**Background**

We supply drives to machine builders, who bolt them to ball screws, belt drives, presses and gantries. They need an AC servo motor with a holding brake and an absolute encoder. It runs from their existing amplifier and stays on the machine for years among chips and coolant.

**Goals**

- 5.5 kW: 35 N m continuous at 1500 r/min, 87.6 N m peak, 3000 r/min at reduced torque.
- Hold 72 N m with the power off; release when hot on 24 V less 10%.
- 8192 pulses a turn; position kept through a power cut.
- Carry 1760 N across the shaft at its end and 590 N along it, for 20,000 h at 1500 r/min without relubrication.
- The encoder can be replaced with the motor on the machine.
- A later version with an oil seal on a 45 mm shaft must need no new housing tooling.

**Constraints**

- Machine side: pilot 114.3 h7, four M12 bolts on a 200 mm circle, front face within 180 mm square. Shaft end 42 h6 x 110 with a 12 x 8 key and an M16 end thread.
- Amplifier: 200 V class, 42.1 A continuous, 110 A peak; 24 V for the brake; 5 V and a 3.6 V backup battery for the encoder.
- The machine's cables have MIL-DTL-5015 plugs for receptacles 32-17P, 10SL-3P and 20-29P, and come from above.
- At most 490 mm long with the shaft, 170 mm above the shaft line and 40 kg. It is handled by hoist.
- 0 to 40 °C, still air, no coolant connection. IP67 except at the shaft opening.
- 3,000 a year; factory cost at most EUR 900.
- We machine metal, cut sheet, wind and assemble. Suppliers cover castings, forgings, extrusions, stampings, mouldings, coatings, magnets, electronics and standard parts.

The designer's answer:

**Thirty-five newton metres inside a 180 mm square**

The rating is consistent: 35 N m x 157 rad/s = 5.5 kW. What limits me is heat, because there is no fan and no coolant. An induction rotor would add bar losses in the middle of a sealed case, where they leave only through the air gap and the shaft. I choose permanent magnets, so most of the loss is in the stator, next to the outside wall.

The square front fixes the diameter. A 160 mm stator with a 97 mm bore leaves room for slots and frame, and a 95 mm rotor runs in it with a 1 mm gap. With a core 140 mm long, the shear at the rotor surface is 35 / (2π x 0.0475² x 0.14) = 17.6 kPa. A 100 mm core would save length that I don't need. It would take 1.4 times the current for the same torque and nearly double the heat in each kilogram of copper.

There are eight poles and 36 slots. Each coil has 11 turns of two 1.15 mm wires, and each phase has four parallel paths of three coils, so 33 turns in series. A pole gives about 3.4 mWb (4340 mm² at 0.78 T). At 100 Hz and a winding factor taken cautiously as 0.93 that is 4.44 x 100 x 33 x 0.93 x 0.0034 = 46 V a phase, or about 0.88 N m/A. The amplifier's 42.1 A then gives 37 N m, and the peak torque needs 100 A of its 110 A. At 3000 r/min the no-load line voltage is about 160 V. The wire carries 42.1 / 4 / 2.08 = 5.1 A/mm².

Cogging repeats every 5° with these numbers, so I turn half of the rotor stack over, which skews the two halves by 2.5°. Nibs on the sheets place the 32 magnets, and a glass band 0.4 mm thick holds them. At 3000 r/min their pull puts about 13 MPa in it.

The stator is shrunk into an aluminium frame with 0.22 mm of interference. Aluminium outgrows steel by 160 x 11.5e-6 x 80 = 0.15 mm at 100 °C, so 0.07 mm remains. The grip is gone near 140 °C. From there on a 6 mm pin in the frame holds the core by a notch in its sheets. Only the 16 sheets at the pin have their notch there. The others are stacked a sixth of a turn on, so the core can't slide along the shaft line either. The notch leaves 7 mm of the 10 mm yoke, which carries 1.7 mWb / (140 x 7 mm²) = 1.7 T there.

**Where to fix the shaft**

The belt load sits 136 mm ahead of the front bearing's middle, and the bearings are 246.5 mm apart. The front one carries 1760 x 382.5 / 246.5 = 2730 N and the rear one 970 N. A sealed 6309 in front, rated about 53 kN, has a fatigue life near 80,000 h at 1500 r/min. Behind, a 6307 also takes the 590 N thrust and 400 N from the preload washer. At an equivalent load of about 2.3 kN it lasts around 30,000 h. The 42 mm shaft end bends at 1760 x 110 / 7270 = 27 MPa, reversed at each turn. Even tripled by the sharp step and keyway it is 80 MPa, and plain C45 endures about 200.

Fixing the front bearing would be usual for a screw drive. But the encoder's glass disc is 279 mm behind it, and an 80 K rise would move the disc 0.26 mm against its sensor, which is only 0.75 mm away. I fix the rear bearing, about 33 mm from the disc, and let the front one float on a wave washer. The warm aluminium seat loosens round the floating ring, so an O-ring in the seat stops it from creeping.

**A brake that lives on 0.2 mm**

The brake could go behind the rear bearing, where its disc is easy to change. That would hang the encoder some 50 mm further out on the shaft. I put the brake between rotor and bearing and accept the harder disc change.

Nine springs of 245 N press an armature on a lined disc, and the disc on a fixed plate. Two faces at 57.6 mm with friction 0.35 hold 2 x 2205 x 0.35 x 0.0576 = 89 N m. The disc slides on a splined hub. Six ground spacers set the gap, with shims that bring it to 0.15 to 0.2 mm. I estimate the hot coil's pull on 21.6 V at 3600 N when new, and 2280 N against 2120 N of spring at a gap of 0.4 mm. That is the wear limit.

The magnet body's back is also the shoulder for the rear bearing's outer ring. The housing therefore slides off and leaves brake and bearing on the shaft, with the gap open to a feeler gauge.

**Encoder, leads and water**

A bought encoder with its own bearings and coupling would be simple, but it would take a large bite out of EUR 900. I use the motor's rear bearing instead: a code disc on a tapered shaft tail, a carrier with a light source, and one board. Behind four cover screws, all of it comes off with the motor in place. Setting the hub's zero with the encoder live would take a released brake, which would drop a hanging load. So a 2 mm pin in the shaft's shoulder fixes the hub's angle. Every disc is glued on and every stator shrunk in at one set angle, and the magnet over the shaft's groove is always a north pole. Bearing retainer and encoder carrier have uneven screw patterns and fit only one way round. The plays of core, retainer, carrier, board, pin and magnets add up to 0.1 + 0.3 + 0.3 + 0.4 + 0.2 + 0.2 = 1.5° at worst. With four pole pairs that is 6° electrical, which costs 0.5% of the torque. A new encoder thus fits any motor, and the brake stays applied.

A spare encoder comes as one unit, its board already set to its disc on a master tail. A plastic cup, not in the model yet, will screw into the hub's jacking thread and hold the disc clear of lamp and board until the carrier is on. Turned clockwise by this cup, the hub finds its pin.

The three receptacles stand on top. The power leads are looped in a pedestal so that their receptacle lifts 40 mm for soldering; the brake's leads are coiled in a turret for the same reason. The encoder's leads are long enough to draw the cover off before unplugging. Earth has its own screw on bare frame metal.

O-rings close both frame ends, the cover, both ends of the pedestal and the brake receptacle's adapter. Flat gaskets lie under the two small receptacles, and sealing washers under the brake screws.

**What 3,000 a year pays for**

The frame has one section along its length, so it is extruded with its fins. A cast one would need draft: 1° over 194 mm is 3.4 mm a side to bore away again. Flange, brake housing, cover and pedestal are die-cast in A380. Milling the flange from plate would start with a block of about 3.2 kg, most of it chips, and the cost aim rules that out. The flange already has the 77 mm oil seal bore. Stator and rotor sheets, 840,000 of each a year, are stamped in progressive dies. Flat steel pieces such as the armature and the balance plates are laser-cut and finished where they fit, as their numbers don't need a die.

**Putting it together**

The wound stator goes into the hot frame, where a peg in the core pin's hole sets its angle until the pin itself goes in. The rotor is built and balanced, then takes the brake, rear bearing and housing, in that order. This group enters the stator from the rear. The front bearing and flange follow, then the encoder, the cover with its wired receptacle, the pedestal and the other two receptacles. Two M8 eyebolts are for the hoist.

**Check against the brief**

- 35 N m at 1500 r/min: 37 N m at 42.1 A rests on an estimated 0.78 T, so it is to be measured hot. Copper loss alone, about 200 W, would warm 0.25 m² of case by 70 K in still air (12 W/m²K). What the machine's face must carry off is to be worked out before release, and the temperature at 40 °C tested.
- 87.6 N m peak: 100 A by calculation; saturation is to be tested.
- 3000 r/min: about 160 of 200 V at no load; the voltage under load is to be worked out.
- Holding 72 N m: met, 89 N m new and 85 N m at the wear limit, if friction stays above 0.3. Hot release at 21.6 V is to be tested; if it fails at 0.4 mm, the wear limit must come down.
- 8192 pulses and position kept: to be tested. The turn count relies on the amplifier's battery and on a counter that the board still lacks.
- Shaft loads: met, 80 of 200 MPa. 20,000 h: met for fatigue, 30,000 h; grease life is to be worked out at the bearings' temperature and tested.
- Encoder replaced on the machine: met on the angles with the brake applied, 1.5° at worst; a spare's signals and a change on a hanging axis are to be tested. Oil seal version: met, with a 77 x 8 mm bore round the 45 mm shaft.
- Machine and plug interfaces: met, with pilot 114.29 mm, shaft end 41.99 x 110 mm and the receptacles named. Amplifier: the buyer has yet to give its encoder protocol.
- Size: met, 438 of 490 mm long, 180 mm square, 149.4 of 170 mm above the shaft line. Mass: met, about 35 of 40 kg. Hoist: met, each eyebolt is rated for 80 kg.
- IP67: to be tested.
- Cost: not costed; EUR 900 is open until suppliers quote. The extrusion, the castings and the encoder without bearings serve it.

The weak spots are my own trade-offs. A new brake disc means drawing off the rear bearing and fitting a new one. The winding has no temperature sensor, so the amplifier's overload guard must keep the frame well below 140 °C. That guard can't feel fins packed with chips, and a slipping core would tear live leads and let a hanging load fall. So the pin through the frame, under the pedestal where it stays dry, has to lock the core against the amplifier's full 110 A, 110 x 0.88 / 0.08 = 1210 N. That shears it with only 43 MPa, but its hold in the thin sheets is to be tested before the design is released, at 140 °C in a bare frame bored too wide to grip. A thermal switch in the winding has yet to be drawn; whether the machine can read one is to be asked of the buyer. The encoder board may see 100 °C, which its photo array (125 °C) and lamp (110 °C) stand; its JST PH connectors, good for 85 °C, must change. Until the oil seal version exists, only the bearing's own seals close the shaft opening.

design.py (build123d, millimetres) builds the pieces and their assembly, and ends with product, the parts list, where each made piece names the folder of its shop programs. Its other words: bodies: what moves as one, the first standing still; joins: how the copies of a body hold; joints: a tree, each at 0 in the pose drawn; after: joints that move first; stops: copies that meet at the end of a range; springs: their two ends; cables: drawn only; order: each copy with the way it comes from, and how far; show: about six seconds of the product at work; stands: false if it is held, hung or bolted down; mounted: what a wall, door or bench holds; in_place: wound, tied or threaded where it sits; carries: the load of its use; yearly: how many are made in a year; spec: the ratings, loads, sizes and flows of such a product; drives: what moves each axis; tools: tool points with their payload. Part 1 of 3:

FILE: design.py
"""AC servo motor, 5.5 kW, 35 N m at 1500 r/min, with a 24 V holding brake and an absolute encoder.

Pieces on the shaft line have it as their Z axis, with Y toward the receptacles. Places along it count
from the mounting face, and angles from X.
"""

from functools import cache
from math import acos, asin, cos, degrees, hypot, radians, sin, sqrt, tan

from build123d import *


# ---- Screws and holes
PITCH = {3: 0.5, 4: 0.7, 5: 0.8, 6: 1.0, 8: 1.25, 10: 1.5, 16: 2.0}
TAP_DRILL = {3: 2.5, 4: 3.3, 5: 4.2, 6: 5.0, 8: 6.8, 10: 8.5, 16: 14.0}
CLEARANCE = {3: 3.4, 4: 4.5, 5: 5.5, 6: 6.6, 10: 11.0}
CAP_HEAD = {3: (5.5, 2.5), 4: (7, 3), 5: (8.5, 4), 6: (10, 5), 10: (16, 8)}  # ISO 4762: head, key
PAN_HEAD = {3: (5.6, 2.4, 3.2), 4: (8, 3.1, 4.9)}  # ISO 7045: head, height, crown
SUNK_HEAD = 11.2  # ISO 10642 M5
DRILL_POINT = 140
DRILL_PAST = 2  # pitches of drilled hole under a thread
LEAD_IN = 0.5
STOCK = 0.5  # on the machined faces of die castings
LOCK_WASHER = {3: (3.1, 6.2, 0.8), 4: (4.1, 7.6, 0.9), 6: (6.1, 9.9, 1.6), 10: (10.2, 16, 2.5)}  # bore, outside, thickness
GASKET, GASKET_FITTED = 1.0, 0.8  # under the small receptacles; their screws are tightened to 0.5 N m
CORD, SEAL_GROOVE_W, SEAL_GROOVE_H = 2, 2.5, 1.6  # O-rings

# ---- Front flange: 180 frame, pilot 114.3 h7, four M12 on 200
FLANGE, FLANGE_T, FLANGE_CORNERS, FLANGE_BLEND = 180, 18, 230, 22
AXIS_HEIGHT = FLANGE / 2
PILOT_D, PILOT_H = 114.29, 3.2
MOUNT_R, MOUNT_HOLE, MOUNT_ANGLES = 100, 13.5, (45, 135, 225, 315)
RELIEF_D, RELIEF_H = 156, 0.8
SEAL_BORE, SEAL_BORE_H = 77, 8  # stays empty on this version
PILOT_GROOVE_R, PILOT_GROOVE_W, PILOT_GROOVE_H = 54, 2.4, 2.2
POCKETS, POCKET_R0, POCKET_R1, POCKET_H, POCKET_RIB = 10, 41.5, 50, 6, 3
SHAFT_HOLE = 45.6
FLANGE_WEB, FLANGE_RIBS, FLANGE_RIB_W = 5, 8, 3.5
FRONT_HUB_R, FRONT_HUB_END, FRONT_BORE_FLOOR = 54.4, -33.5, -8
CREEP_RING_Z = -19  # an O-ring in the seat keeps the floating bearing from creeping when the warm flange has grown
FLANGE_RIM, MOUNT_BOSS_D, TIE_BOSS_D, DOWEL_BOSS_D, CORING_R = 3.2, 25, 23, 6.2, 1.1
TIE_R, TIE_ANGLES, TIE_THREAD, TIE_SINK_D, TIE_SINK_H = 91.5, (60, 150, 240, 330), 22, 17.5, 11
DOWEL_D, DOWEL_L, DOWEL_IN, DOWEL_AT = 4, 10, 6, (22, -83.5)
REGISTER_D, REGISTER_H, SPIGOT_H, SPIGOT_BORE, SPIGOT_LAND = 162, 8, 7, 155, 2.2
FIT, REGISTER_PLAY = 0.04, 0.09  # play of the small pilots and of the frame's spigots

# ---- Frame
FRAME_L, FRAME_HALF, FRAME_STEP, FRAME_R = 194, 89, 56, 88.5
FRAME_FRONT = -FLANGE_T
FRAME_REAR = FRAME_FRONT - FRAME_L
BAND_HALF, BAND_GROOVE_W, BAND_GROOVE_H, EDGE = 29.5, 3, 3.5, 0.7
RIB_PITCH, RIB_GAP, RIB_H, TOP_RIBS, STEP_RIBS, BARREL_RIBS = 1.6, 1.1, 0.45, 11, 12, 10
FIN_PITCH, FIN_GAP, FIN_GAPS, FIN_ROOT_R = 8, 4, 5, 85.5  # side fins
EYES, EYE_SEAT_D, EYE_SEAT_H, EYE_THREAD = ((47.5, -113, 57), (-47.5, -103, -17)), 16.5, 0.6, 17  # side, place, turn
EYE_SHANK = 15
LEAD_HOLE, LEAD_HOLE_Z, TOP_HOLE_H, GROMMET_L, GROMMET_WALL, GROMMET_TIGHT = 20, -188, 11, 8, 1.2, 0.4
EARTH_X, EARTH_Z, EARTH_SEAT_D, EARTH_SEAT_H = 2, -164, 24, 0.5  # a spot face, masked from the paint
EARTH_LUG_T, EARTH_LUG_TURN, EARTH_NECK, EARTH_BARREL_D, EARTH_BARREL_L, EARTH_BARREL_RISE = 1.2, 70, 9, 7.2, 8.5, 25
STATOR_STOP_D, FOOT_SEAL_D = 158.8, 56
CORE_PIN_D, CORE_PIN_L, CORE_PIN_Z, CORE_PIN_X, CORE_PIN_PLAY, CORE_PIN_ROOM = 6, 12, -175, -12, 0.2, 8  # holds the core when the hot frame has lost its grip
CORE_PIN_FOOT = FRAME_HALF - 0.5 - CORE_PIN_L
LABEL_L, LABEL_W, LABEL_T, LABEL_Z = 37, 26, 0.2, -70.5

# ---- Stator: 36 slots, 8 poles
SHEET_T, SHEETS, CORE_FRONT = 0.5, 280, -45
CORE_L = SHEET_T * SHEETS
CORE_REAR = CORE_FRONT - CORE_L
STATOR_D, STATOR_BORE = 160, 97
SHRINK = 0.22  # the frame goes on at 180 C; 0.07 is left at 100 C, which carries 2000 N m, and the grip lasts to 140 C
SLOTS, SLOT_MOUTH, SLOT_LIP_R, SLOT_R0, SLOT_R1, SLOT_W0, SLOT_W1, SLOT_FILLET = 36, 2.6, 49.5, 50.6, 70, 4.4, 7.8, 1.5
WELD_GROOVES, WELD_GROOVE_W, WELD_GROOVE_H, WELD_GROOVE_R = 6, 5, 1.2, 0.6
LINER_T, LINER_CUFF, SEPARATOR_T, WEDGE_W, WEDGE_T = 0.25, 2, 0.38, 3.7, 0.8
PHASE_PAPER = ((60.5, 2.5), (60.5, 3), (64.75, 9), (64.75, 15.5))  # its inside: radius, and height over the stack
LACES, LACE_W, LACE_T = 18, 1.5, 0.5
COIL_SPAN, PHASE_SLOTS = 4, [k for k in range(SLOTS) if k % 9 in (0, 1, 5)]
COIL_SIDES = ((51, 60.4, 3.9, 5.5), (60.8, 69.2, 5.6, 6.2))  # inner and outer layer: radii, widths
END_TURNS, END_TURN_W = ((57.5, 64.5), (65.5, 73)), 8.4  # the layers' radii; width in degrees
END_STRAIGHT, END_FLARE, END_SLANT, END_NOSE, END_FLARE_TURN = 3, 9, 16, 20, 7
BUS_R, BUS_W, BUS_STEPS = 75.5, 2.8, (4, 7.5, 11)  # the sleeved rings that join each phase's coils

# ---- Rotor
ROTOR_CORE_D, CORE_SEAT_D, SHEET_PLAY, TONGUE_W, TONGUE_H = 86, 50, 0.06, 10, 2.5
ROTOR_HOLE_D, ROTOR_HOLE_R = 9, 32.5
POLES, MAGNET_RINGS, MAGNET_T, MAGNET_ARC, SKEW = 8, 4, 4.1, 37, 2.5
MAGNET_PITCH, MAGNET_END_PLAY = CORE_L / MAGNET_RINGS, 0.5
MAGNET_L = MAGNET_PITCH - MAGNET_END_PLAY
NIB_W, NIB_H = 5.8, 1  # on the sheets' rim, between the magnets
ROTOR_D = 95
BALANCE_D, BALANCE_T, BALANCE_TIGHT = 94, 6, 0.06
STACK_ROOM = 1  # the core's seat is longer by this than the stack with its plates

# ---- Bearings: bore, outside, width, ball
FRONT_BEARING, REAR_BEARING, BALLS = (45, 100, 25, 17.5), (35, 80, 21, 13.5), 8
WAVES, WAVE_OD, WAVE_ID, WAVE_T, WAVE_FITTED, WAVE_PRELOAD = 4, 99, 89, 1, 2.5, 0.3
FRONT_BEARING_Z = FRONT_BORE_FLOOR - WAVE_FITTED - FRONT_BEARING[2]
HUB_RING, BEARING_RING = (39.5, 1.75, 1.85, 4.5), (33, 1.5, 1.6, 3.9)  # DIN 471: groove, thickness, groove width, back

# ---- Brake housing, from its joint face
HOUSING_L, HOUSING_R, HOUSING_DRAFT, HOUSING_BEVEL = 51, 85.7, 1.1, (12, 5.5)
JOINT_PLATE_T, LUG_L, LUG_W, LUG_SEAT_D, SHELF_HALF = 5.5, 43, 24, 16.5, 44
HOUSING_FIN_OUT, HOUSING_FIN_W, HOUSING_FINS = 88, 5, (-22, 22)
TURRET_HALF, TURRET_L, TURRET_TOP = 21, 41, 104.5
HOUSING_WALL, TURRET_WINDOW, TURRET_POCKET_H, TURRET_BOSS_D = 3.2, 18, 22, 7
SHELF_WALL, LUG_SEAT_T = 3.8, 7
HOUSING_FLOOR, BRAKE_PILOT_H = -47, 4
COVER_SEAT, COVER_SEAT_R, REAR_HUB_D = -58, 55, 100  # the seat is high enough for the cover's threads, which lie outside its O-ring, to end blind
HUB_POCKETS, HUB_POCKET_W, HUB_BOSS_W, HUB_POCKET_H = 6, 4, 7.5, (11, 9)  # from its root and from its end
CLAMP_BORE = 72  # magnet body and retainer grip the rear bearing's outer ring outside this
RETAINER_SPIGOT, RETAINER_GAP = 2.5, 0.3  # the gap under the retainer leaves all of its screws' force to the bearing
REAR_HUB_END = HOUSING_FLOOR - REAR_BEARING[2] - RETAINER_SPIGOT + RETAINER_GAP
BRAKE_SCREW_R, BRAKE_SCREW_ANGLES, BRAKE_BOSS_D = 67.5, (25, 155, 270), 13  # uneven, so that the brake fits only with its leads under the turret
COVER_SCREW_R, COVER_SCREW_ANGLES, COVER_EAR_D, COVER_THREAD = 60, (50, 130, 230, 310), 11, 7.2
EAR_POCKET_R, EAR_POCKET_D, EAR_POCKET_H = 52.5, 5, 7.5  # blind, from the brake's room
RETAINER_SCREW_R, RETAINER_SCREW_ANGLES, RETAINER_THREAD = 44.6, (90, 210, 330), 8.2
RETAINER_SCREWS = list(zip((RETAINER_SCREW_R - 0.8, RETAINER_SCREW_R, RETAINER_SCREW_R), RETAINER_SCREW_ANGLES))  # the top one lies further in, so that the retainer fits only one way round
ADAPTER, ADAPTER_T, ADAPTER_R, ADAPTER_BORE, ADAPTER_PITCH, ADAPTER_THREAD = 41.5, 5, 4, 17, 32, 7.5
ADAPTER_SEAL_D = 22  # inside the plate's through threads

# ---- Brake: 72 N m, spring-applied, for holding only
BRAKE_D, BODY_PLAY, BODY_BORE, BODY_T, BODY_THREAD, BODY_RELIEF_H = 150, 0.1, 50, 30.5, 13, 1
COIL_R0, COIL_R1, COIL_H = 42, 61, 21.5
COIL_LEAD_Z, COIL_LEAD_HOLE = 26, 5  # under the turret; the coil's potting fills the hole
LEAD_CHANNEL_W, LEAD_CHANNEL_H = 8, 5  # the leads lie in it while the housing slides on
AIR_GAP, ARMATURE_D, ARMATURE_T, ARMATURE_BORE, FIXED_PLATE_T, FIXED_PLATE_BORE = 0.2, 149, 9.6, 56, 4.6, 88
ARMATURE_SINK_D, ARMATURE_LAND = 78, 4  # room for the hub's end
DISC_D, DISC_T, LINING_BORE, LINING_T = 125, 2.6, 105, 1.2
SPACER_R, SPACER_ANGLES, SPACER_D, SPACER_BORE, SPACER_PLAY, SPACER_THREAD = 68.5, range(15, 360, 60), 9, 5.3, 0.5, 12
SHIM_BORE, SHIM_D, SHIM_T = 5, 10, 0.3  # picked from 0.1 to 0.5, so that the air gap is 0.15 to 0.2; it may wear to 0.4
SPACER_L = AIR_GAP + ARMATURE_T + DISC_T + 2 * LINING_T - SHIM_T
SPRING_R, SPRING_GROUP, SPRING_POCKET = 68, (0, 45, 105), 11.5
SPRING_ANGLES = [third + a for third in range(0, 360, 120) for a in SPRING_GROUP]  # three like groups, clear of the screws and the lead channel
SPRING_D, SPRING_WIRE, SPRING_COILS, SPRING_FITTED, SPRING_FREE = 11, 2.2, 7, 24, 28.9
SPLINE_MODULE, SPLINE_TEETH, SPLINE_L, SPLINE_PLAY, PRESSURE_ANGLE = 2, 32, 14, 0.2, 20
BRAKE_HUB_D, BRAKE_HUB_L, HUB_NOSE_D, HUB_NOSE_L = 58, 30, 54, 3
BRAKE_HUB_Z = CORE_REAR - BALANCE_T - STACK_ROOM - BRAKE_HUB_L  # between a shoulder of its own and its ring
BODY_Z = FRAME_REAR + HOUSING_FLOOR
ARMATURE_Z = BODY_Z + BODY_T + AIR_GAP
DISC_Z = ARMATURE_Z + ARMATURE_T + LINING_T
FIXED_PLATE_Z = BODY_Z + BODY_T + SPACER_L + SHIM_T

# ---- Shaft: end 42 h6 x 110
SHAFT_D, SHAFT_END, SHAFT_USABLE, SHAFT_CHAMFER = 41.99, 113, 110, 1
KEY_W, KEY_H, KEY_SEAT, KEY_HUB_DEPTH, KEY_TIGHT = 12, 8, 5, 3.3, 0.03  # DIN 6885 A
OUTPUT_KEY_L, OUTPUT_KEY_Z, HUB_KEY_L, KEY_ANGLE = 90, 63, 28, -80
HUB_KEY_Z = BRAKE_HUB_Z + BRAKE_HUB_L / 2
END_THREAD, END_SINK = 32, 19  # M16
COLLAR_D, BEARING_TIGHT = 54, 0.012
TAIL_D, TAIL_TAPER, TAIL_SHOULDER, TAIL_END, TAIL_THREAD, TAIL_SINK = 10, 1 / 10, -284.5, -296, 12, 5.5  # the taper centres the code hub without play
ZERO_PIN_D, ZERO_PIN_L, ZERO_PIN_OUT, ZERO_PIN_R, ZERO_PIN_PLAY = 2, 8, 4, 6.7, 0.04  # in the tail's shoulder, in line with the keyways; it sets the code hub's angle
REAR_BEARING_Z = BODY_Z - REAR_BEARING[2]
# The steps from the output end to the tail's taper: diameter, front end, rear end
SHAFT_STEPS = [
    (SHAFT_D, SHAFT_END, SHAFT_END - SHAFT_USABLE),
    (FRONT_BEARING[0] + BEARING_TIGHT, SHAFT_END - SHAFT_USABLE, FRONT_BEARING_Z),
    (COLLAR_D, FRONT_BEARING_Z, CORE_FRONT + BALANCE_T),
    (CORE_SEAT_D, CORE_FRONT + BALANCE_T, BRAKE_HUB_Z + BRAKE_HUB_L),
    (SHAFT_D, BRAKE_HUB_Z + BRAKE_HUB_L, BODY_Z),
    (REAR_BEARING[0] + BEARING_TIGHT, BODY_Z, TAIL_SHOULDER),
]
RING_GROOVES = [(HUB_RING, BRAKE_HUB_Z), (BEARING_RING, REAR_BEARING_Z)]

# ---- Encoder; its pieces count rearward from the retainer's back
RETAINER_D, RETAINER_T = 97, 5
RETAINER_Z = REAR_BEARING_Z - RETAINER_SPIGOT
ENCODER_Z = RETAINER_Z - RETAINER_T
CARRIER_R, CARRIER_T, CARRIER_BORE, CARRIER_PILOT_H, CARRIER_SCREW_R, CARRIER_EAR_D, EAR_ANGLES = 39, 3.5, 22, 2, 43, 8, (30, 150, 260)  # uneven, so that the encoder fits only one way round
GUARD_R, GUARD_W, GUARD_H, GUARD_GAP = 31.5, 2, 15.5, 12
POST_R, POST_ANGLES, POST_D, POST_H, POST_THREAD = 34.5, (90, 210, 330), 7, 18, 7.5
TRACK_R, LAMP_D, LAMP_BOSS_D, LAMP_BOSS_H, LAMP_H = 23, 6, 11, 6, 6.5
CODE_D, CODE_BORE, CODE_T, CODE_Z, CODE_PLAY = 56, 12, 1, 14.5, 0.2  # the play is room to centre the disc on its tracks
CODE_HUB_D, CODE_HUB_FLANGE_D, CODE_HUB_FLANGE_T, CODE_HUB_SEAT, CODE_HUB_SINK_D, CODE_HUB_TOP = 16, 27, 2, 16, 7.5, 23.5
CODE_HUB_FLATS, CODE_HUB_FLATS_H, JACK_THREAD, TAPER_ROOM = 10, 3.5, 5, 1
CODE_HUB_FOOT, CODE_HUB_FLOOR = ENCODER_Z - TAIL_SHOULDER + TAPER_ROOM, ENCODER_Z - TAIL_END + TAPER_ROOM
BOARD_D, BOARD_T, BOARD_BORE, BOARD_HOLE = 78, 1.6, 14, 3.5  # the holes leave 0.25 to shift the array onto its tracks
SENSOR_L, SENSOR_W, SENSOR_T = 8.7, 3.9, 1.75
SOCKET_PITCH, SOCKET_DEPTH, SOCKET_H, PLUG_OUT, SIGNAL_MOUTH, LAMP_MOUTH = 2, 7.6, 5.5, 2, 24, 32
SIGNALS = ["+5V", "GND", "A+", "A-", "B+", "B-", "Z+", "Z-", "BAT", "RESET", "FRAME"]

# ---- Encoder cover, rearward from its seat
COVER_Z = FRAME_REAR + COVER_SEAT
COVER_L, COVER_WALL, COVER_KNEE, COVER_FOOT_T = 55, 2.8, 21, 6
COVER_R0, COVER_R1, COVER_R2 = 52.7, 52.1, 48.2  # at the seat, the knee and the end
COVER_PILOT_H = 13.5
COVER_FIN_R, COVER_FIN_W, COVER_FIN_ANGLES = 54.4, 4.4, (-57, -48, -39, 39, 48, 57)
COVER_RIB_R, COVER_RIB_W, COVER_RIB_ANGLES = 57, 6.5, (30, 150, 210, 330)
COVER_TURRET, COVER_TURRET_TOP, COVER_WINDOW, COVER_BOSS_D, COVER_TURRET_THREAD = 38.1, 73, 33, 6, 7.5

# ---- Receptacles, to the sizes of MS3102: place, flange, its thickness, hole pitch, screw, shell, its height and threads an inch, rear shell
POWER = dict(z=-174, side=57.2, t=3.2, pitch=44.45, screw=4, shell=50.8, high=22.2, tpi=18, rear=47.6)  # 32-17P
BRAKE = dict(z=-232, side=25.4, t=2.4, pitch=18.26, screw=3, shell=15.9, high=14.3, tpi=24, rear=15.9)  # 10SL-3P
SIGNAL = dict(z=-303, side=38.1, t=2.7, pitch=29.36, screw=3, shell=31.75, high=19, tpi=18, rear=28.6)  # 20-29P
SHELL_WALL, REAR_WALL, REAR_SHELL_H, CUP_H = 2, 2.5, 7, 5
POWER_PIN_D, POWER_PIN_PITCH, POWER_PIN_TIP, POWER_INSERT_TOP = 5.7, 15, 23.5, 9
CAP_WALL, CAP_GAP = 1, 2
PEDESTAL_H, PEDESTAL_TOP, PEDESTAL_FRONT, PEDESTAL_WALL, PEDESTAL_R = 35, 57.2, 41, 3.5, 3
PEDESTAL_BACK, PEDESTAL_MOUTH, PEDESTAL_BORE, PEDESTAL_THREAD = 31, 51, 48.6, 8
PEDESTAL_POCKETS = ((29, 0, 52, 17.5), (25.8, 15.5, 5.5, 25), (25.8, -15.5, 5.5, 25))  # back, side, width, height
POWER_SEAL_SEAT = 52.6  # outside its O-ring the receptacle lies on bare metal, which earths the pedestal
POWER_Y = FRAME_HALF + PEDESTAL_H
BRAKE_Y = TURRET_TOP + ADAPTER_T + GASKET_FITTED
SIGNAL_Y = COVER_TURRET_TOP + GASKET_FITTED
ABOVE = (Align.CENTER, Align.CENTER, Align.MIN)
BELOW = (Align.CENTER, Align.CENTER, Align.MAX)


# ---------------------------------------------------------------- Shared sketches and hole shapes

def polar(r, angle):
    return r * cos(radians(angle)), r * sin(radians(angle))


def ring_of(r, angles, z=0):
    return [(*polar(r, a), z) for a in angles]


def corners(pitch):
    return [(sx * pitch / 2, sy * pitch / 2) for sx, sy in ((1, 1), (-1, 1), (-1, -1), (1, -1))]


def slope(height, angle):
    return abs(height) * tan(radians(angle))


def section(*points):
    """A half section to revolve about Z: points (r, z), or (r, z, radius) at a rounded corner."""
    with BuildSketch(Plane.XZ) as half:
        with BuildLine():
            Polyline(*[p[:2] for p in points], close=True)
        make_face()
        for r, z, radius in (p for p in points if len(p) == 3):
            fillet(half.vertices().sort_by_distance((r, z, 0))[0], radius)
    return half.sketch


def tube_section(bore, outside, z0, z1, edge=0):
    """The half section of a ring; edge breaks its four corners."""
    a, b = bore / 2, outside / 2
    if not edge:
        return section((a, z0), (b, z0), (b, z1), (a, z1))
    return section((a + edge, z0), (b - edge, z0), (b, z0 + edge), (b, z1 - edge), (b - edge, z1), (a + edge, z1), (a, z1 - edge), (a, z0 + edge))


def drilled_depth(size, thread):
    return thread + DRILL_PAST * PITCH[size]


@cache
def blind_hole(d, depth):
    """A drilled hole with its point, from z = 0 downward."""
    with BuildPart() as hole:
        revolve(section((0, 1), (d / 2, 1), (d / 2, -depth), (0, -depth - d / 2 / tan(radians(DRILL_POINT / 2)))), Axis.Z)
    return hole.part


@cache
def tapped_hole(size, thread):
    """A blind thread over its drilled hole, from z = 0 downward."""
    with BuildPart() as hole:
        add(blind_hole(TAP_DRILL[size], drilled_depth(size, thread)))
        with Locations((0, 0, 1)):
            Cylinder(size / 2, thread + 1, align=BELOW)
    return hole.part


def upward(points):
    """Places for holes that run toward +Z."""
    return [Location(p, (180, 0, 0)) for p in points]


def top_plane(y, z=0):
    """A face that looks toward the receptacles; its x runs along the shaft line."""
    return Plane((0, y, z), x_dir=(0, 0, 1), z_dir=(0, 1, 0))


def spigot_section(way):
    """The finished outside of a spigot that enters the frame, from its joint face outward (way is 1 or -1)."""
    r, groove = (REGISTER_D - REGISTER_PLAY) / 2, REGISTER_D / 2 - SEAL_GROOVE_H
    a, b = SPIGOT_LAND, SPIGOT_LAND + SEAL_GROOVE_W
    return [(x, way * z) for x, z in ((r, 0), (r, a), (groove, a), (groove, b), (r, b), (r, SPIGOT_H - LEAD_IN), (r - LEAD_IN, SPIGOT_H))]


def bearing_bore(bearing):
    return bearing[1] + 0.016  # H7


# ---------------------------------------------------------------- Front flange

@cache
def flange_outline():
    with BuildSketch() as outline:
        Rectangle(FLANGE, FLANGE)
        Circle(FLANGE_CORNERS / 2, mode=Mode.INTERSECT)
        fillet(outline.vertices(), FLANGE_BLEND)
    return outline.sketch


def flange_pocket():
    """One of the pockets round the shaft, as it opens in the pilot's face."""
    with BuildSketch(Plane.XY.offset(PILOT_H + STOCK)) as pocket:
        Circle(POCKET_R1)
        Circle(POCKET_R0, mode=Mode.SUBTRACT)
        apex = POCKET_RIB / 2 / sin(radians(180 / POCKETS))
        x, y = polar(2 * POCKET_R1, 180 / POCKETS)
        Polygon((apex, 0), (apex + x, -y), (apex + x, y), align=None, mode=Mode.INTERSECT)
        fillet(pocket.vertices(), 2)
    return pocket.sketch


@cache
def flange_coring():
    """The pockets in the plate's back, between rim, spigot and bosses."""
    with BuildSketch() as coring:
        offset(flange_outline(), -FLANGE_RIM)
        Circle(REGISTER_D / 2 + 1, mode=Mode.SUBTRACT)
        with Locations(*[polar(TIE_R, a) for a in TIE_ANGLES]):
            Circle(TIE_BOSS_D / 2, mode=Mode.SUBTRACT)
        with PolarLocations(MOUNT_R, len(MOUNT_ANGLES), MOUNT_ANGLES[0]):
            Circle(MOUNT_BOSS_D / 2, mode=Mode.SUBTRACT)
            Rectangle(2 * MOUNT_BOSS_D, FLANGE_RIB_W, mode=Mode.SUBTRACT)
        with Locations(DOWEL_AT):
            Rectangle(DOWEL_BOSS_D, 3 * DOWEL_BOSS_D, mode=Mode.SUBTRACT)
    with BuildSketch(Plane.XY.offset(-FLANGE_T - STOCK)) as rounded:
        for face in coring.faces():
            add(Face(face.outer_wire().offset_2d(-CORING_R).offset_2d(CORING_R)))
    return rounded.sketch


@cache
def front_flange_casting():
    """As it leaves the die, which parts at the plate's back."""
    back, top, rim = -FLANGE_T - STOCK, PILOT_H + STOCK, -FLANGE_T - SPIGOT_H - STOCK
    spigot_r, seat_r, seal_r = REGISTER_D / 2 + STOCK, FRONT_BEARING[1] / 2 - 0.3, SEAL_BORE / 2 - 0.3
    with BuildPart() as flange:
        extrude(Plane.XY.offset(back) * flange_outline(), FLANGE_T + 2 * STOCK, taper=1.2)
        revolve(section((0, -RELIEF_H), (RELIEF_D / 2 - 0.5, -RELIEF_H), (RELIEF_D / 2, 0), (RELIEF_D / 2 + 0.3, STOCK), (0, STOCK)), Axis.Z, mode=Mode.SUBTRACT)
        revolve(section((0, -RELIEF_H), (PILOT_D / 2 + 0.7, -RELIEF_H), (PILOT_D / 2 + 0.4, top), (0, top)), Axis.Z)
        revolve(section((0, back), (spigot_r + 0.3, back), (spigot_r, rim), (0, rim)), Axis.Z)
        revolve(section((0, rim), (FRONT_HUB_R + slope(FRONT_HUB_END - rim, 1.5), rim), (FRONT_HUB_R, FRONT_HUB_END - STOCK), (0, FRONT_HUB_END - STOCK)), Axis.Z)
        # The hollow between hub and spigot, and its ribs
        revolve(section((FRONT_HUB_R + slope(FRONT_HUB_END - rim, 1.5), rim), (SPIGOT_BORE / 2, rim), (SPIGOT_BORE / 2 - 0.8, -FLANGE_WEB, 2), (FRONT_HUB_R + 1.2, -FLANGE_WEB, 2)), Axis.Z, mode=Mode.SUBTRACT)
        with BuildSketch(Plane.XY.offset(-FLANGE_WEB + 1)):
            with PolarLocations((FRONT_HUB_R + SPIGOT_BORE / 2) / 2, FLANGE_RIBS, 180 / FLANGE_RIBS):
                Rectangle(SPIGOT_BORE / 2 - FRONT_HUB_R + 2, FLANGE_RIB_W + 1)
        extrude(amount=-(FLANGE_T - FLANGE_WEB), taper=3)
        # Oil seal's bore, shaft hole and bearing seat, cored
        seal_floor, bore_floor = PILOT_H - SEAL_BORE_H + STOCK, FRONT_BORE_FLOOR - STOCK
        revolve(section((0, top), (seal_r, top), (seal_r - 0.5, seal_floor, 1), (SHAFT_HOLE / 2 - 0.7, seal_floor), (SHAFT_HOLE / 2 - 0.3, bore_floor), (seat_r - 0.7, bore_floor, 1),
                        (seat_r, FRONT_HUB_END - STOCK), (0, FRONT_HUB_END - STOCK)), Axis.Z, mode=Mode.SUBTRACT)
        # Groove and pockets in the pilot's face
        r, w = PILOT_GROOVE_R, PILOT_GROOVE_W / 2
        revolve(section((r - w, top), (r + w, top), (r + w - 0.4, PILOT_H - PILOT_GROOVE_H), (r - w + 0.4, PILOT_H - PILOT_GROOVE_H)), Axis.Z, mode=Mode.SUBTRACT)
        for k in range(POCKETS):
            extrude(Rot(Z=(k + 0.5) * 360 / POCKETS) * flange_pocket(), -POCKET_H - STOCK, taper=5, mode=Mode.SUBTRACT)
        # Cored pockets and holes in the corners
        extrude(flange_coring(), -FLANGE_WEB - back, dir=(0, 0, 1), taper=2.7, mode=Mode.SUBTRACT)
        with Locations(*ring_of(MOUNT_R, MOUNT_ANGLES, back)):
            Cone(MOUNT_HOLE / 2 - 0.8, MOUNT_HOLE / 2 - 0.25, STOCK - back, align=ABOVE, mode=Mode.SUBTRACT)
        with Locations(*ring_of(TIE_R, TIE_ANGLES, STOCK - TIE_SINK_H)):
            Cone(TIE_SINK_D / 2 - 0.9, TIE_SINK_D / 2 - 0.3, TIE_SINK_H, align=ABOVE, mode=Mode.SUBTRACT)
        with Locations(*ring_of(TIE_R, TIE_ANGLES, back)):
            Cone(CLEARANCE[10] / 2 - 0.8, CLEARANCE[10] / 2 - 0.3, FLANGE_T - TIE_SINK_H + 2 * STOCK, align=ABOVE, mode=Mode.SUBTRACT)
    return flange.part


# Turned faces, as (r, z)
FLANGE_FACE = [(PILOT_D / 2 - LEAD_IN, PILOT_H), (PILOT_D / 2, PILOT_H - LEAD_IN), (PILOT_D / 2, -RELIEF_H), (PILOT_D / 2 + 1, -RELIEF_H), (PILOT_D / 2 + 1, 0), (FLANGE_CORNERS / 2 + 1, 0)]
FLANGE_SEAL_BORE = [(SEAL_BORE / 2 + LEAD_IN, PILOT_H), (SEAL_BORE / 2, PILOT_H - LEAD_IN), (SEAL_BORE / 2, PILOT_H - SEAL_BORE_H), (SHAFT_HOLE / 2, PILOT_H - SEAL_BORE_H)]
FLANGE_BEARING_BORE = [(bearing_bore(FRONT_BEARING) / 2 + 1, FRONT_HUB_END), (bearing_bore(FRONT_BEARING) / 2, FRONT_HUB_END + 1), (bearing_bore(FRONT_BEARING) / 2, FRONT_BORE_FLOOR), (SHAFT_HOLE / 2, FRONT_BORE_FLOOR)]
CREEP_GROOVE_D, CREEP_GROOVE_Z = FRONT_BEARING[1] + 2 * SEAL_GROOVE_H, (CREEP_RING_Z - SEAL_GROOVE_W / 2, CREEP_RING_Z + SEAL_GROOVE_W / 2)
FLANGE_BACK = [(FLANGE_CORNERS / 2 + 1, -FLANGE_T), *[(r, z - FLANGE_T) for r, z in spigot_section(-1)], (SPIGOT_BORE / 2 - 2, -FLANGE_T - SPIGOT_H)]


def make_front_flange():
    with BuildPart() as flange:
        add(front_flange_casting())
        revolve(section(*FLANGE_FACE[::-1], *FLANGE_SEAL_BORE, *FLANGE_BEARING_BORE[::-1], (FRONT_HUB_R + 2, FRONT_HUB_END), *FLANGE_BACK[::-1]), Axis.Z, mode=Mode.INTERSECT)
        revolve(tube_section(FRONT_BEARING[1], CREEP_GROOVE_D, *CREEP_GROOVE_Z), Axis.Z, mode=Mode.SUBTRACT)
        with Locations(*ring_of(MOUNT_R, MOUNT_ANGLES)):
            Hole(MOUNT_HOLE / 2)
        with Locations(*ring_of(TIE_R, TIE_ANGLES)):
            CounterBoreHole(CLEARANCE[10] / 2, TIE_SINK_D / 2, TIE_SINK_H)
        with Locations(*upward([(*DOWEL_AT, -FLANGE_T)])):
            add(blind_hole(DOWEL_D + 0.1, DOWEL_IN), mode=Mode.SUBTRACT)
    return flange.part


# ---------------------------------------------------------------- Frame

def frame_quarter():
    """The extrusion's outline from the middle of a side to the middle of the top."""
    h, s, points = FRAME_HALF, FRAME_STEP, []
    for k in range(FIN_GAPS):
        y = (k + 0.5) * FIN_PITCH
        a, b = y - FIN_GAP / 2, y + FIN_GAP / 2
        points += [(h, a), (sqrt(FIN_ROOT_R**2 - a**2), a), (sqrt(FIN_ROOT_R**2 - b**2), b), (h, b)]
    points += [(h, s - EDGE), (h - EDGE, s)]
    for k in range(STEP_RIBS):
        x = h - (k + 1) * RIB_PITCH
        points += [(x + RIB_GAP / 2, s), (x, s - RIB_H), (x - RIB_GAP / 2, s)]
    foot, step, gap = degrees(asin(s / FRAME_R)), degrees(RIB_PITCH / FRAME_R), degrees(RIB_GAP / 2 / FRAME_R)
    points.append(polar(FRAME_R, foot))
    for k in range(BARREL_RIBS):
        a = 45 + (k - (BARREL_RIBS - 1) / 2) * step
        points += [polar(FRAME_R, a - gap), polar(FRAME_R - RIB_H, a), polar(FRAME_R, a + gap)]
    points += [polar(FRAME_R, 90 - foot), (s, h - EDGE), (s - EDGE, h)]
    groove = BAND_HALF + BAND_GROOVE_W
    for k in range(TOP_RIBS, 0, -1):
        x = groove + k * RIB_PITCH
        points += [(x + RIB_GAP / 2, h), (x, h - RIB_H), (x - RIB_GAP / 2, h)]
    return points + [(groove, h), (groove, h - BAND_GROOVE_H), (BAND_HALF, h - BAND_GROOVE_H), (BAND_HALF, h)]


def frame_outline():
    quarter = frame_quarter()
    half = quarter + [(-x, y) for x, y in quarter[::-1]]
    return half + [(-x, -y) for x, y in half]


# The ends of the bore, inward from their end faces, as (r, depth); the front one has the stator's stop
FRAME_MOUTH = [(REGISTER_D / 2 + LEAD_IN, 0), (REGISTER_D / 2, 1), (REGISTER_D / 2, REGISTER_H)]
FRAME_FRONT_BORE = [*FRAME_MOUTH, (STATOR_STOP_D / 2, REGISTER_H + 2), (STATOR_STOP_D / 2, FRAME_FRONT - CORE_FRONT), (STATOR_D / 2, FRAME_FRONT - CORE_FRONT)]
FRAME_REAR_BORE = [*FRAME_MOUTH, (STATOR_D / 2, REGISTER_H + 2)]
# Through the top, under the pedestal: diameter, place, side
TOP_HOLES = {"leads": (LEAD_HOLE, LEAD_HOLE_Z, 0), "earth screw": (6, EARTH_Z, EARTH_X), "core pin": (CORE_PIN_D - 0.02, CORE_PIN_Z, CORE_PIN_X)}
FOOT_GROOVE = [FOOT_SEAL_D - CORD + way * SEAL_GROOVE_W for way in (-1, 1)]


def make_frame():
    """z = 0 at its front end."""
    with BuildPart() as frame:
        with BuildSketch():
            Polygon(*frame_outline(), align=None)
        extrude(amount=-FRAME_L)
        revolve(section((0, 0), *[(r, -z) for r, z in FRAME_FRONT_BORE], *[(r, z - FRAME_L) for r, z in FRAME_REAR_BORE[::-1]], (0, -FRAME_L)), Axis.Z, mode=Mode.SUBTRACT)
        with Locations(*ring_of(TIE_R, TIE_ANGLES), *upward(ring_of(TIE_R, TIE_ANGLES, -FRAME_L))):
            add(tapped_hole(10, TIE_THREAD), mode=Mode.SUBTRACT)
        with Locations(Location((*DOWEL_AT, 0)), *upward([(*DOWEL_AT, -FRAME_L)])):
            add(blind_hole(DOWEL_D - 0.02, DOWEL_IN + 1), mode=Mode.SUBTRACT)
        top = top_plane(FRAME_HALF, -FRAME_FRONT)
        with Locations(*[top.location * Pos(z, x) for x, z, _ in EYES]):
            Cylinder(EYE_SEAT_D / 2, EYE_SEAT_H, align=BELOW, mode=Mode.SUBTRACT)
            with Locations((0, 0, -EYE_SEAT_H)):
                add(tapped_hole(8, EYE_THREAD), mode=Mode.SUBTRACT)
        with Locations(*[top.location * Pos(POWER["z"] + u, v) for u, v in corners(POWER["pitch"])]):
            add(tapped_hole(4, PEDESTAL_THREAD), mode=Mode.SUBTRACT)
        with BuildSketch(top_plane(FRAME_HALF, POWER["z"] - FRAME_FRONT)):
            Circle(FOOT_GROOVE[1] / 2)
            Circle(FOOT_GROOVE[0] / 2, mode=Mode.SUBTRACT)
        extrude(amount=-SEAL_GROOVE_H, mode=Mode.SUBTRACT)
        with Locations(top.location * Pos(EARTH_Z, EARTH_X)):
            Cylinder(EARTH_SEAT_D / 2, EARTH_SEAT_H, align=BELOW, mode=Mode.SUBTRACT)
        for d, z, x in TOP_HOLES.values():
            with Locations(top.location * Pos(z, x)):
                Cylinder(d / 2, TOP_HOLE_H, align=BELOW, mode=Mode.SUBTRACT)
    return frame.part


def make_grommet():
    """Keeps the phase leads off the frame; z = 0 under its flange."""
    r, w = LEAD_HOLE / 2, GROMMET_WALL
    with BuildPart() as grommet:
        revolve(section((r - w, w, 0.7), (r + w, w, 0.7), (r + w, 0), (r + GROMMET_TIGHT / 2, 0), (r + GROMMET_TIGHT / 2, 1 - GROMMET_L), (r - 0.5, -GROMMET_L), (r - w, -GROMMET_L)), Axis.Z)
    return grommet.part


def make_label():
    with BuildPart() as label:
        with BuildSketch():
            RectangleRounded(LABEL_L, LABEL_W, 1.5)
        extrude(amount=LABEL_T)
    return label.part


# ---------------------------------------------------------------- Brake housing

def cover_foot(z):
    """The outline on which the encoder cover stands: a ring with four ears."""
    with BuildSketch(Plane.XY.offset(z)) as foot:
        Circle(COVER_SEAT_R)
        for a in COVER_SCREW_ANGLES:
            SlotCenterPoint(polar(COVER_SCREW_R - COVER_EAR_D / 2, a), polar(COVER_SCREW_R, a), COVER_EAR_D)
    return foot.sketch


def housing_room():
    """The brake's room and the bearing's seat as they are cored, from the spigot to the hub."""
    rim, step, floor, end = SPIGOT_H + STOCK, HOUSING_FLOOR + BRAKE_PILOT_H, HOUSING_FLOOR + STOCK, REAR_HUB_END - STOCK
    pilot_r, seat_r = BRAKE_D / 2 - 0.3, REAR_BEARING[1] / 2 - 0.3
    with BuildPart() as room:
        revolve(section((0, rim), (SPIGOT_BORE / 2, rim), (SPIGOT_BORE / 2 - slope(rim - step, 1.3), step + 3), (pilot_r, step), (pilot_r - 0.3, floor, 0.8), (seat_r, floor), (seat_r - 0.8, end), (0, end)), Axis.Z)
    return room.part


def cored_pocket(x0, x1, wall, r, mouth, floor, draft):
    """A pocket under a flat top, from x0 to x1 and outside the radius r."""
    with BuildPart() as pocket:
        sections = []
        for z in (mouth, floor):
            lean = slope(z - mouth, draft)
            with BuildSketch(Plane.XY.offset(z)) as outline:
                with Locations((x0 + lean, FRAME_HALF - wall - lean)):
                    Rectangle(x1 - x0 - 2 * lean, LUG_W, align=(Align.MIN, Align.MAX))
                Circle(r + lean, mode=Mode.SUBTRACT)
                fillet(outline.vertices(), 1)
            sections.append(outline.sketch)
        loft(sections, ruled=True)
    return pocket.part


def hub_cores(z, depth, rib, turn):
    """Curved pockets in the hub's wall, from its root and, staggered between the retainer's screws, from its end."""
    with BuildPart() as cores:
        with BuildSketch(Plane.XY.offset(z)):
            span = 360 / HUB_POCKETS - degrees((rib + HUB_POCKET_W) / RETAINER_SCREW_R)
            for k in range(HUB_POCKETS):
                middle = RETAINER_SCREW_ANGLES[0] + (k + turn) * 360 / HUB_POCKETS
                SlotArc(Edge.make_circle(RETAINER_SCREW_R, start_angle=middle - span / 2, end_angle=middle + span / 2), HUB_POCKET_W)
        extrude(amount=abs(depth), dir=(0, 0, depth), taper=3.7)
    return cores.part


def joint_cores():
    """From the joint's side: the flat top at both sides of the turret, each lug up to its bolt's seat, the bosses of the brake's screws, and the roots of the cover's ears and of the hub."""
    r, floor = REGISTER_D / 2 + 1.5, LUG_SEAT_T - LUG_L
    with BuildPart() as cores:
        for x0, x1 in ((HOUSING_WALL - SHELF_HALF, -TURRET_HALF - 1), (TURRET_HALF + 1, FRAME_STEP - LUG_W / 2)):
            add(cored_pocket(x0, x1, SHELF_WALL, r, STOCK, floor, 1.6))
        with Locations(*[Rot(Z=a - TIE_ANGLES[0]) for a in TIE_ANGLES]):
            add(cored_pocket(FRAME_STEP - LUG_W + HOUSING_WALL, FRAME_STEP - HOUSING_WALL, HOUSING_WALL, r, STOCK, floor, 1.6))
        with Locations(*ring_of(TIE_R, TIE_ANGLES, floor)):
            Cone(CLEARANCE[10] / 2 - 1, CLEARANCE[10] / 2 - 0.5, LUG_SEAT_T + STOCK, align=BELOW)
        with Locations(*ring_of(BRAKE_SCREW_R, BRAKE_SCREW_ANGLES, HOUSING_FLOOR + STOCK)):
            Cone(CLEARANCE[6] / 2 - 1, CLEARANCE[6] / 2 - 0.3, HOUSING_FLOOR - COVER_SEAT + 2 * STOCK, align=BELOW)
        with Locations(*ring_of(EAR_POCKET_R, COVER_SCREW_ANGLES, HOUSING_FLOOR + STOCK)):
            Cone(EAR_POCKET_D / 2 - 0.6, EAR_POCKET_D / 2, EAR_POCKET_H, align=BELOW)
        add(hub_cores(HOUSING_FLOOR + STOCK, -HUB_POCKET_H[0], HOUSING_WALL, 0))
    return cores.part


def turret_core():
    """What the slide leaves in the turret: the way for the brake's leads, and a pocket round it."""
    top = top_plane(TURRET_TOP + STOCK, BRAKE["z"] - FRAME_REAR)
    with BuildPart() as core:
        with BuildSketch(top) as pocket:
            Rectangle(TURRET_L - 2 * HOUSING_WALL - 2, 2 * TURRET_HALF - 2 * HOUSING_WALL)
            with Locations(*corners(ADAPTER_PITCH)):
                Circle(TURRET_BOSS_D / 2, mode=Mode.SUBTRACT)
            fillet(pocket.vertices(), 1)
        extrude(amount=-TURRET_POCKET_H, taper=2)
        with Locations(top):
            Cone(ADAPTER_SEAL_D / 2 + 2, ADAPTER_SEAL_D / 2 + 1.2, TURRET_POCKET_H, align=BELOW, mode=Mode.SUBTRACT)
            Cone(TURRET_WINDOW / 2 - 1, TURRET_WINDOW / 2, TURRET_TOP - BRAKE_D / 2, align=BELOW)
    return core.part


@cache
def brake_housing_casting():
    """As it leaves the die, which parts at the joint face; a slide forms the turret's top."""
    face, rim, end, lug_end = STOCK, SPIGOT_H + STOCK, REAR_HUB_END - STOCK, -LUG_L - STOCK
    joint, spigot_r, hub_r = Plane.XY.offset(face), REGISTER_D / 2 + STOCK, REAR_HUB_D / 2 + 0.3
    bevel_l, bevel_h = HOUSING_BEVEL
    waist = HOUSING_R - slope(HOUSING_L - bevel_l + face, HOUSING_DRAFT)
    with BuildPart() as housing:
        revolve(section((0, rim), (spigot_r, rim), (spigot_r + 0.3, face), (HOUSING_R, face), (waist, bevel_l - HOUSING_L), (waist - bevel_h, -HOUSING_L), (0, -HOUSING_L)), Axis.Z)
        # The plate that closes the frame's end
        with BuildSketch(joint):
            RectangleRounded(2 * FRAME_HALF, 2 * FRAME_STEP, 1.5)
            RectangleRounded(2 * FRAME_STEP, 2 * FRAME_HALF, 1.5)
            Circle(FRAME_R - RIB_H)
        extrude(amount=-JOINT_PLATE_T - face, taper=2)
        # A lug for each tie bolt
        for a in TIE_ANGLES:
            with BuildSketch(joint.rotated((0, 0, a - TIE_ANGLES[0]))):
                with Locations((FRAME_STEP - LUG_W / 2, FRAME_HALF - LUG_W * 0.75)):
                    RectangleRounded(LUG_W, LUG_W * 1.5, 1.5)
            extrude(amount=lug_end - face, taper=HOUSING_DRAFT)
        # The flat top, the fins at the sides and underneath, and the turret
        with BuildSketch(joint):
            with Locations(((BAND_HALF - SHELF_HALF) / 2, FRAME_HALF / 2)):
                RectangleRounded(BAND_HALF + SHELF_HALF, FRAME_HALF, 1.5)
        extrude(amount=-HOUSING_L - face, taper=HOUSING_DRAFT)
        for a in (0, 180, 270):
            with BuildSketch(joint.rotated((0, 0, a))):
                with Locations(*[((HOUSING_FIN_OUT + FRAME_STEP) / 2, y) for y in HOUSING_FINS]):
                    RectangleRounded(HOUSING_FIN_OUT - FRAME_STEP, HOUSING_FIN_W, 1.5)
            extrude(amount=-HOUSING_L - face, taper=HOUSING_DRAFT)
        with BuildSketch(joint):
            with Locations((BAND_HALF, FRAME_HALF - LUG_W / 2)):
                Rectangle(LUG_W / 2, LUG_W)
        extrude(amount=lug_end - face, taper=HOUSING_DRAFT)
        with BuildSketch(joint):
            with Locations((0, (TURRET_TOP + STOCK + 0.8) / 2)):
                Rectangle(2 * TURRET_HALF + 1, TURRET_TOP + STOCK + 0.8)
        extrude(amount=-TURRET_L - face, taper=HOUSING_DRAFT)
        with Locations(top_plane(TURRET_TOP + STOCK)):
            Box(3 * TURRET_L, 2 * TURRET_L, 5, align=ABOVE, mode=Mode.SUBTRACT)
        with Locations((*DOWEL_AT, face)):
            Cone(DOWEL_BOSS_D / 2, DOWEL_BOSS_D / 2 + 0.3, DOWEL_IN + 2.5, align=BELOW)
        # On the rear wall: the cover's seat, the bearing's hub and the bosses of the brake's screws
        extrude(cover_foot(-HOUSING_L), COVER_SEAT - STOCK + HOUSING_L, taper=3)
        revolve(section((0, -HOUSING_L), (hub_r + 0.5, -HOUSING_L), (hub_r, end), (0, end)), Axis.Z)
        with Locations(*ring_of(BRAKE_SCREW_R, BRAKE_SCREW_ANGLES, -HOUSING_L)):
            Cone(BRAKE_BOSS_D / 2, BRAKE_BOSS_D / 2 + 0.4, -HOUSING_L - COVER_SEAT + STOCK, align=BELOW)
        # Cored leads for the cover's threads
        with Locations(*ring_of(COVER_SCREW_R, COVER_SCREW_ANGLES, COVER_SEAT - STOCK)):
            Cone(TAP_DRILL[4] / 2 - 0.05, TAP_DRILL[4] / 2 - 0.4, COVER_THREAD, align=ABOVE, mode=Mode.SUBTRACT)
        rear_pocket = cored_pocket(HOUSING_WALL - SHELF_HALF, BAND_HALF - HOUSING_WALL, SHELF_WALL, waist - bevel_h - 0.5, -HOUSING_L, bevel_l - HOUSING_L - 1, 3)
        for core in (housing_room(), joint_cores(), turret_core(), rear_pocket, hub_cores(end, HUB_POCKET_H[1], HUB_BOSS_W, 0.5)):
            add(core, mode=Mode.SUBTRACT)
    return housing.part


# Turned faces, as (r, z)
HOUSING_REACH = hypot(TURRET_HALF, TURRET_TOP) + 3
HOUSING_JOINT = [(HOUSING_REACH, 0), *spigot_section(1)]
REAR_SEAT_R = bearing_bore(REAR_BEARING) / 2
HOUSING_BRAKE_SEAT = [(BRAKE_D / 2, SPIGOT_H), (BRAKE_D / 2, HOUSING_FLOOR)]
HOUSING_BEARING_BORE = [(REAR_SEAT_R + LEAD_IN, HOUSING_FLOOR), (REAR_SEAT_R, HOUSING_FLOOR - 1), (REAR_SEAT_R, REAR_HUB_END)]
COVER_GROOVE_Z = COVER_SEAT - SPIGOT_LAND - SEAL_GROOVE_W
HOUSING_HUB = [((REAR_HUB_D - FIT) / 2 - LEAD_IN, REAR_HUB_END), ((REAR_HUB_D - FIT) / 2, REAR_HUB_END + 1), ((REAR_HUB_D - FIT) / 2, COVER_SEAT), (BRAKE_SCREW_R + BRAKE_BOSS_D, COVER_SEAT)]

def make_brake_housing():
    with BuildPart() as housing:
        add(brake_housing_casting())
        revolve(section(*HOUSING_JOINT, *HOUSING_BRAKE_SEAT, *HOUSING_BEARING_BORE, *HOUSING_HUB, (HOUSING_REACH, COVER_SEAT)), Axis.Z, mode=Mode.INTERSECT)
        revolve(tube_section(REAR_HUB_D - 2 * SEAL_GROOVE_H, REAR_HUB_D + 1, COVER_GROOVE_Z, COVER_GROOVE_Z + SEAL_GROOVE_W), Axis.Z, mode=Mode.SUBTRACT)
        with Locations(*upward(ring_of(TIE_R, TIE_ANGLES, -LUG_L))):
            Hole(CLEARANCE[10] / 2)
            Cylinder(LUG_SEAT_D / 2, HOUSING_L - LUG_L, align=ABOVE, mode=Mode.SUBTRACT)
        with Locations(*ring_of(BRAKE_SCREW_R, BRAKE_SCREW_ANGLES, HOUSING_FLOOR)):
            Cylinder(CLEARANCE[6] / 2, HOUSING_L, align=BELOW, mode=Mode.SUBTRACT)
        with Locations(*upward(ring_of(COVER_SCREW_R, COVER_SCREW_ANGLES, COVER_SEAT))):
            add(tapped_hole(4, COVER_THREAD), mode=Mode.SUBTRACT)
        with Locations(*upward([(*polar(*place), REAR_HUB_END) for place in RETAINER_SCREWS])):
            add(tapped_hole(4, RETAINER_THREAD), mode=Mode.SUBTRACT)
        with Locations((*DOWEL_AT, 0)):
            add(blind_hole(DOWEL_D + 0.1, DOWEL_IN), mode=Mode.SUBTRACT)
        top = top_plane(TURRET_TOP, BRAKE["z"] - FRAME_REAR)
        with Locations(top):
            Box(2 * TURRET_L, 2 * TURRET_L, 5, align=ABOVE, mode=Mode.SUBTRACT)
            Cylinder(ADAPTER_SEAL_D / 2, SEAL_GROOVE_H, align=BELOW, mode=Mode.SUBTRACT)
            with Locations(*corners(ADAPTER_PITCH)):
                add(tapped_hole(3, ADAPTER_THREAD), mode=Mode.SUBTRACT)
    return housing.part


def make_adapter_plate():
    """Carries the brake's receptacle on the turret."""
    with BuildPart() as plate:
        with BuildSketch():
            RectangleRounded(ADAPTER, ADAPTER, ADAPTER_R)
            Circle(ADAPTER_BORE / 2, mode=Mode.SUBTRACT)
        extrude(amount=ADAPTER_T)
        with Locations(*corners(ADAPTER_PITCH)):
            Hole(CLEARANCE[3] / 2)
        with Locations(*corners(BRAKE["pitch"])):
            Hole(BRAKE["screw"] / 2)
    return plate.part


# ---------------------------------------------------------------- Encoder cover and pedestal

@cache
def encoder_cover_casting():
    """As it leaves the die, which parts at the foot; a slide forms the turret."""
    foot = -STOCK
    with BuildPart() as cover:
        revolve(section((0, foot), (COVER_R0, foot), (COVER_R1, COVER_KNEE), (COVER_R2, COVER_L, 1.5), (0, COVER_L)), Axis.Z)
        extrude(cover_foot(foot), COVER_FOOT_T - foot, taper=2)
        # Cooling fins at both sides, and four stouter ribs
        with BuildSketch(Plane.XY.offset(foot)):
            for a in [*COVER_FIN_ANGLES, *(180 + a for a in COVER_FIN_ANGLES)]:
                SlotCenterPoint(polar(COVER_R2 - 1, a), polar(COVER_FIN_R - COVER_FIN_W / 2, a), COVER_FIN_W)
            for a in COVER_RIB_ANGLES:
                SlotCenterPoint(polar(COVER_R2, a), polar(COVER_RIB_R - COVER_RIB_W / 2, a), COVER_RIB_W)
        extrude(amount=COVER_L - 1.5 - foot, taper=0.8)
        with BuildSketch(top_plane(COVER_TURRET_TOP + STOCK, COVER_Z - SIGNAL["z"])):
            RectangleRounded(COVER_TURRET, COVER_TURRET, 4)
        extrude(amount=-COVER_TURRET_TOP / 2, taper=-1)
        add(cover_room(), mode=Mode.SUBTRACT)
        with BuildSketch(top_plane(COVER_TURRET_TOP + STOCK, COVER_Z - SIGNAL["z"])) as window:
            Rectangle(COVER_WINDOW, COVER_WINDOW)
            with Locations(*corners(SIGNAL["pitch"])):
                Circle(COVER_BOSS_D / 2, mode=Mode.SUBTRACT)
            fillet(window.vertices(), 1.5)
        extrude(amount=-COVER_TURRET_TOP / 2, taper=1.6, mode=Mode.SUBTRACT)
    return cover.part


def cover_room():
    mouth, end = REAR_HUB_D / 2 - 0.3, COVER_L - COVER_WALL
    with BuildPart() as room:
        revolve(section((0, -STOCK), (mouth, -STOCK), (mouth - 0.6, COVER_KNEE), (COVER_R2 - COVER_WALL, end, 2), (0, end)), Axis.Z)
    return room.part


COVER_BORE = [(REAR_HUB_D / 2 + LEAD_IN, 0), (REAR_HUB_D / 2, 1), (REAR_HUB_D / 2, COVER_PILOT_H), (REAR_HUB_D / 2 - 1.5, COVER_PILOT_H + 1.5)]


def make_encoder_cover():
    with BuildPart() as cover:
        add(encoder_cover_casting())
        revolve(section((0, -1), (FRAME_HALF, -1), (FRAME_HALF, 0), *COVER_BORE, (0, COVER_PILOT_H + 1.5)), Axis.Z, mode=Mode.SUBTRACT)
        with Locations(*ring_of(COVER_SCREW_R, COVER_SCREW_ANGLES)):
            Hole(CLEARANCE[4] / 2)
        with Locations(top_plane(COVER_TURRET_TOP, COVER_Z - SIGNAL["z"])):
            Box(2 * COVER_TURRET, 2 * COVER_TURRET, 5, align=ABOVE, mode=Mode.SUBTRACT)
            with Locations(*corners(SIGNAL["pitch"])):
                add(tapped_hole(3, COVER_TURRET_THREAD), mode=Mode.SUBTRACT)
    return cover.part


def pedestal_size(z):
    """Front, back and half width of the pedestal at height z."""
    return [foot + (PEDESTAL_TOP / 2 - foot) * z / PEDESTAL_H for foot in (PEDESTAL_FRONT, PEDESTAL_BACK, BAND_HALF)]


def pedestal_outline(z):
    front, back, half = pedestal_size(z)
    with BuildSketch(Plane.XY.offset(z)) as outline:
        with Locations(((front - back) / 2, 0)):
            RectangleRounded(front + back, 2 * half, PEDESTAL_R)
    return outline.sketch


def pedestal_pocket(z, back, y, width):
    """Cores the wedge behind the sloping wall."""
    front, back = pedestal_size(z)[0] - PEDESTAL_WALL, back + slope(z, 2)
    with BuildSketch(Plane.XY.offset(z)) as pocket:
        with Locations(((front + back) / 2, y)):
            RectangleRounded(front - back, width - 2 * slope(z, 2), 0.8)
    return pocket.sketch


def pedestal_core():
    with BuildPart() as core:
        for *place, height in PEDESTAL_POCKETS:
            loft([pedestal_pocket(z, *place) for z in (-STOCK, height)], ruled=True)
        with Locations(*[(x, y, -STOCK) for x, y in corners(POWER["pitch"])]):
            Cone(CLEARANCE[4] / 2 + 0.9, CLEARANCE[4] / 2, PEDESTAL_H + 2 * STOCK, align=ABOVE)
        with Locations((0, 0, -STOCK)):
            Cone(PEDESTAL_MOUTH / 2, PEDESTAL_BORE / 2, PEDESTAL_H + 2 * STOCK, align=ABOVE)
    return core.part


@cache
def pedestal_casting():
    """As it leaves the die, which parts at the foot. z = 0 under the receptacle's middle, x toward the shaft's end."""
    with BuildPart() as pedestal:
        loft([pedestal_outline(-STOCK), pedestal_outline(PEDESTAL_H + STOCK)], ruled=True)
        add(pedestal_core(), mode=Mode.SUBTRACT)
    return pedestal.part


def make_pedestal():
    """Screwed down hard on the frame; the O-rings at both ends lie inside its screws."""
    with BuildPart() as pedestal:
        add(pedestal_casting())
        Box(3 * PEDESTAL_TOP, 3 * PEDESTAL_TOP, PEDESTAL_H, align=ABOVE, mode=Mode.INTERSECT)
        with Locations((0, 0, PEDESTAL_H)):
            Cylinder(POWER_SEAL_SEAT / 2, SEAL_GROOVE_H, align=BELOW, mode=Mode.SUBTRACT)
    return pedestal.part


# ---------------------------------------------------------------- Gaskets

def receptacle_gasket(kind):
    with BuildPart() as gasket:
        with BuildSketch():
            RectangleRounded(kind["side"], kind["side"], (kind["side"] - kind["pitch"]) / 2)
            Circle(kind["rear"] / 2 + 0.25, mode=Mode.SUBTRACT)
            with Locations(*corners(kind["pitch"])):
                Circle(kind["screw"] / 2 + 0.1, mode=Mode.SUBTRACT)
        extrude(amount=GASKET)
    return gasket.part


def make_brake_gasket():
    return receptacle_gasket(BRAKE)


def make_signal_gasket():
    return receptacle_gasket(SIGNAL)


def o_ring(outside):
    return Torus(outside / 2 - CORD / 2, CORD / 2)


# ---------------------------------------------------------------- Stator

def slot_body(inset=0):
    """The part of a slot that holds the winding, on the X axis."""
    a, b = SLOT_W0 / 2 - inset, SLOT_W1 / 2 - inset
    with BuildSketch() as body:
        Polygon((SLOT_R0 + inset, -a), (SLOT_R1 - inset, -b), (SLOT_R1 - inset, b), (SLOT_R0 + inset, a), align=None)
        fillet(body.vertices().group_by(Axis.X)[-1], SLOT_FILLET - inset)
    return body.sketch
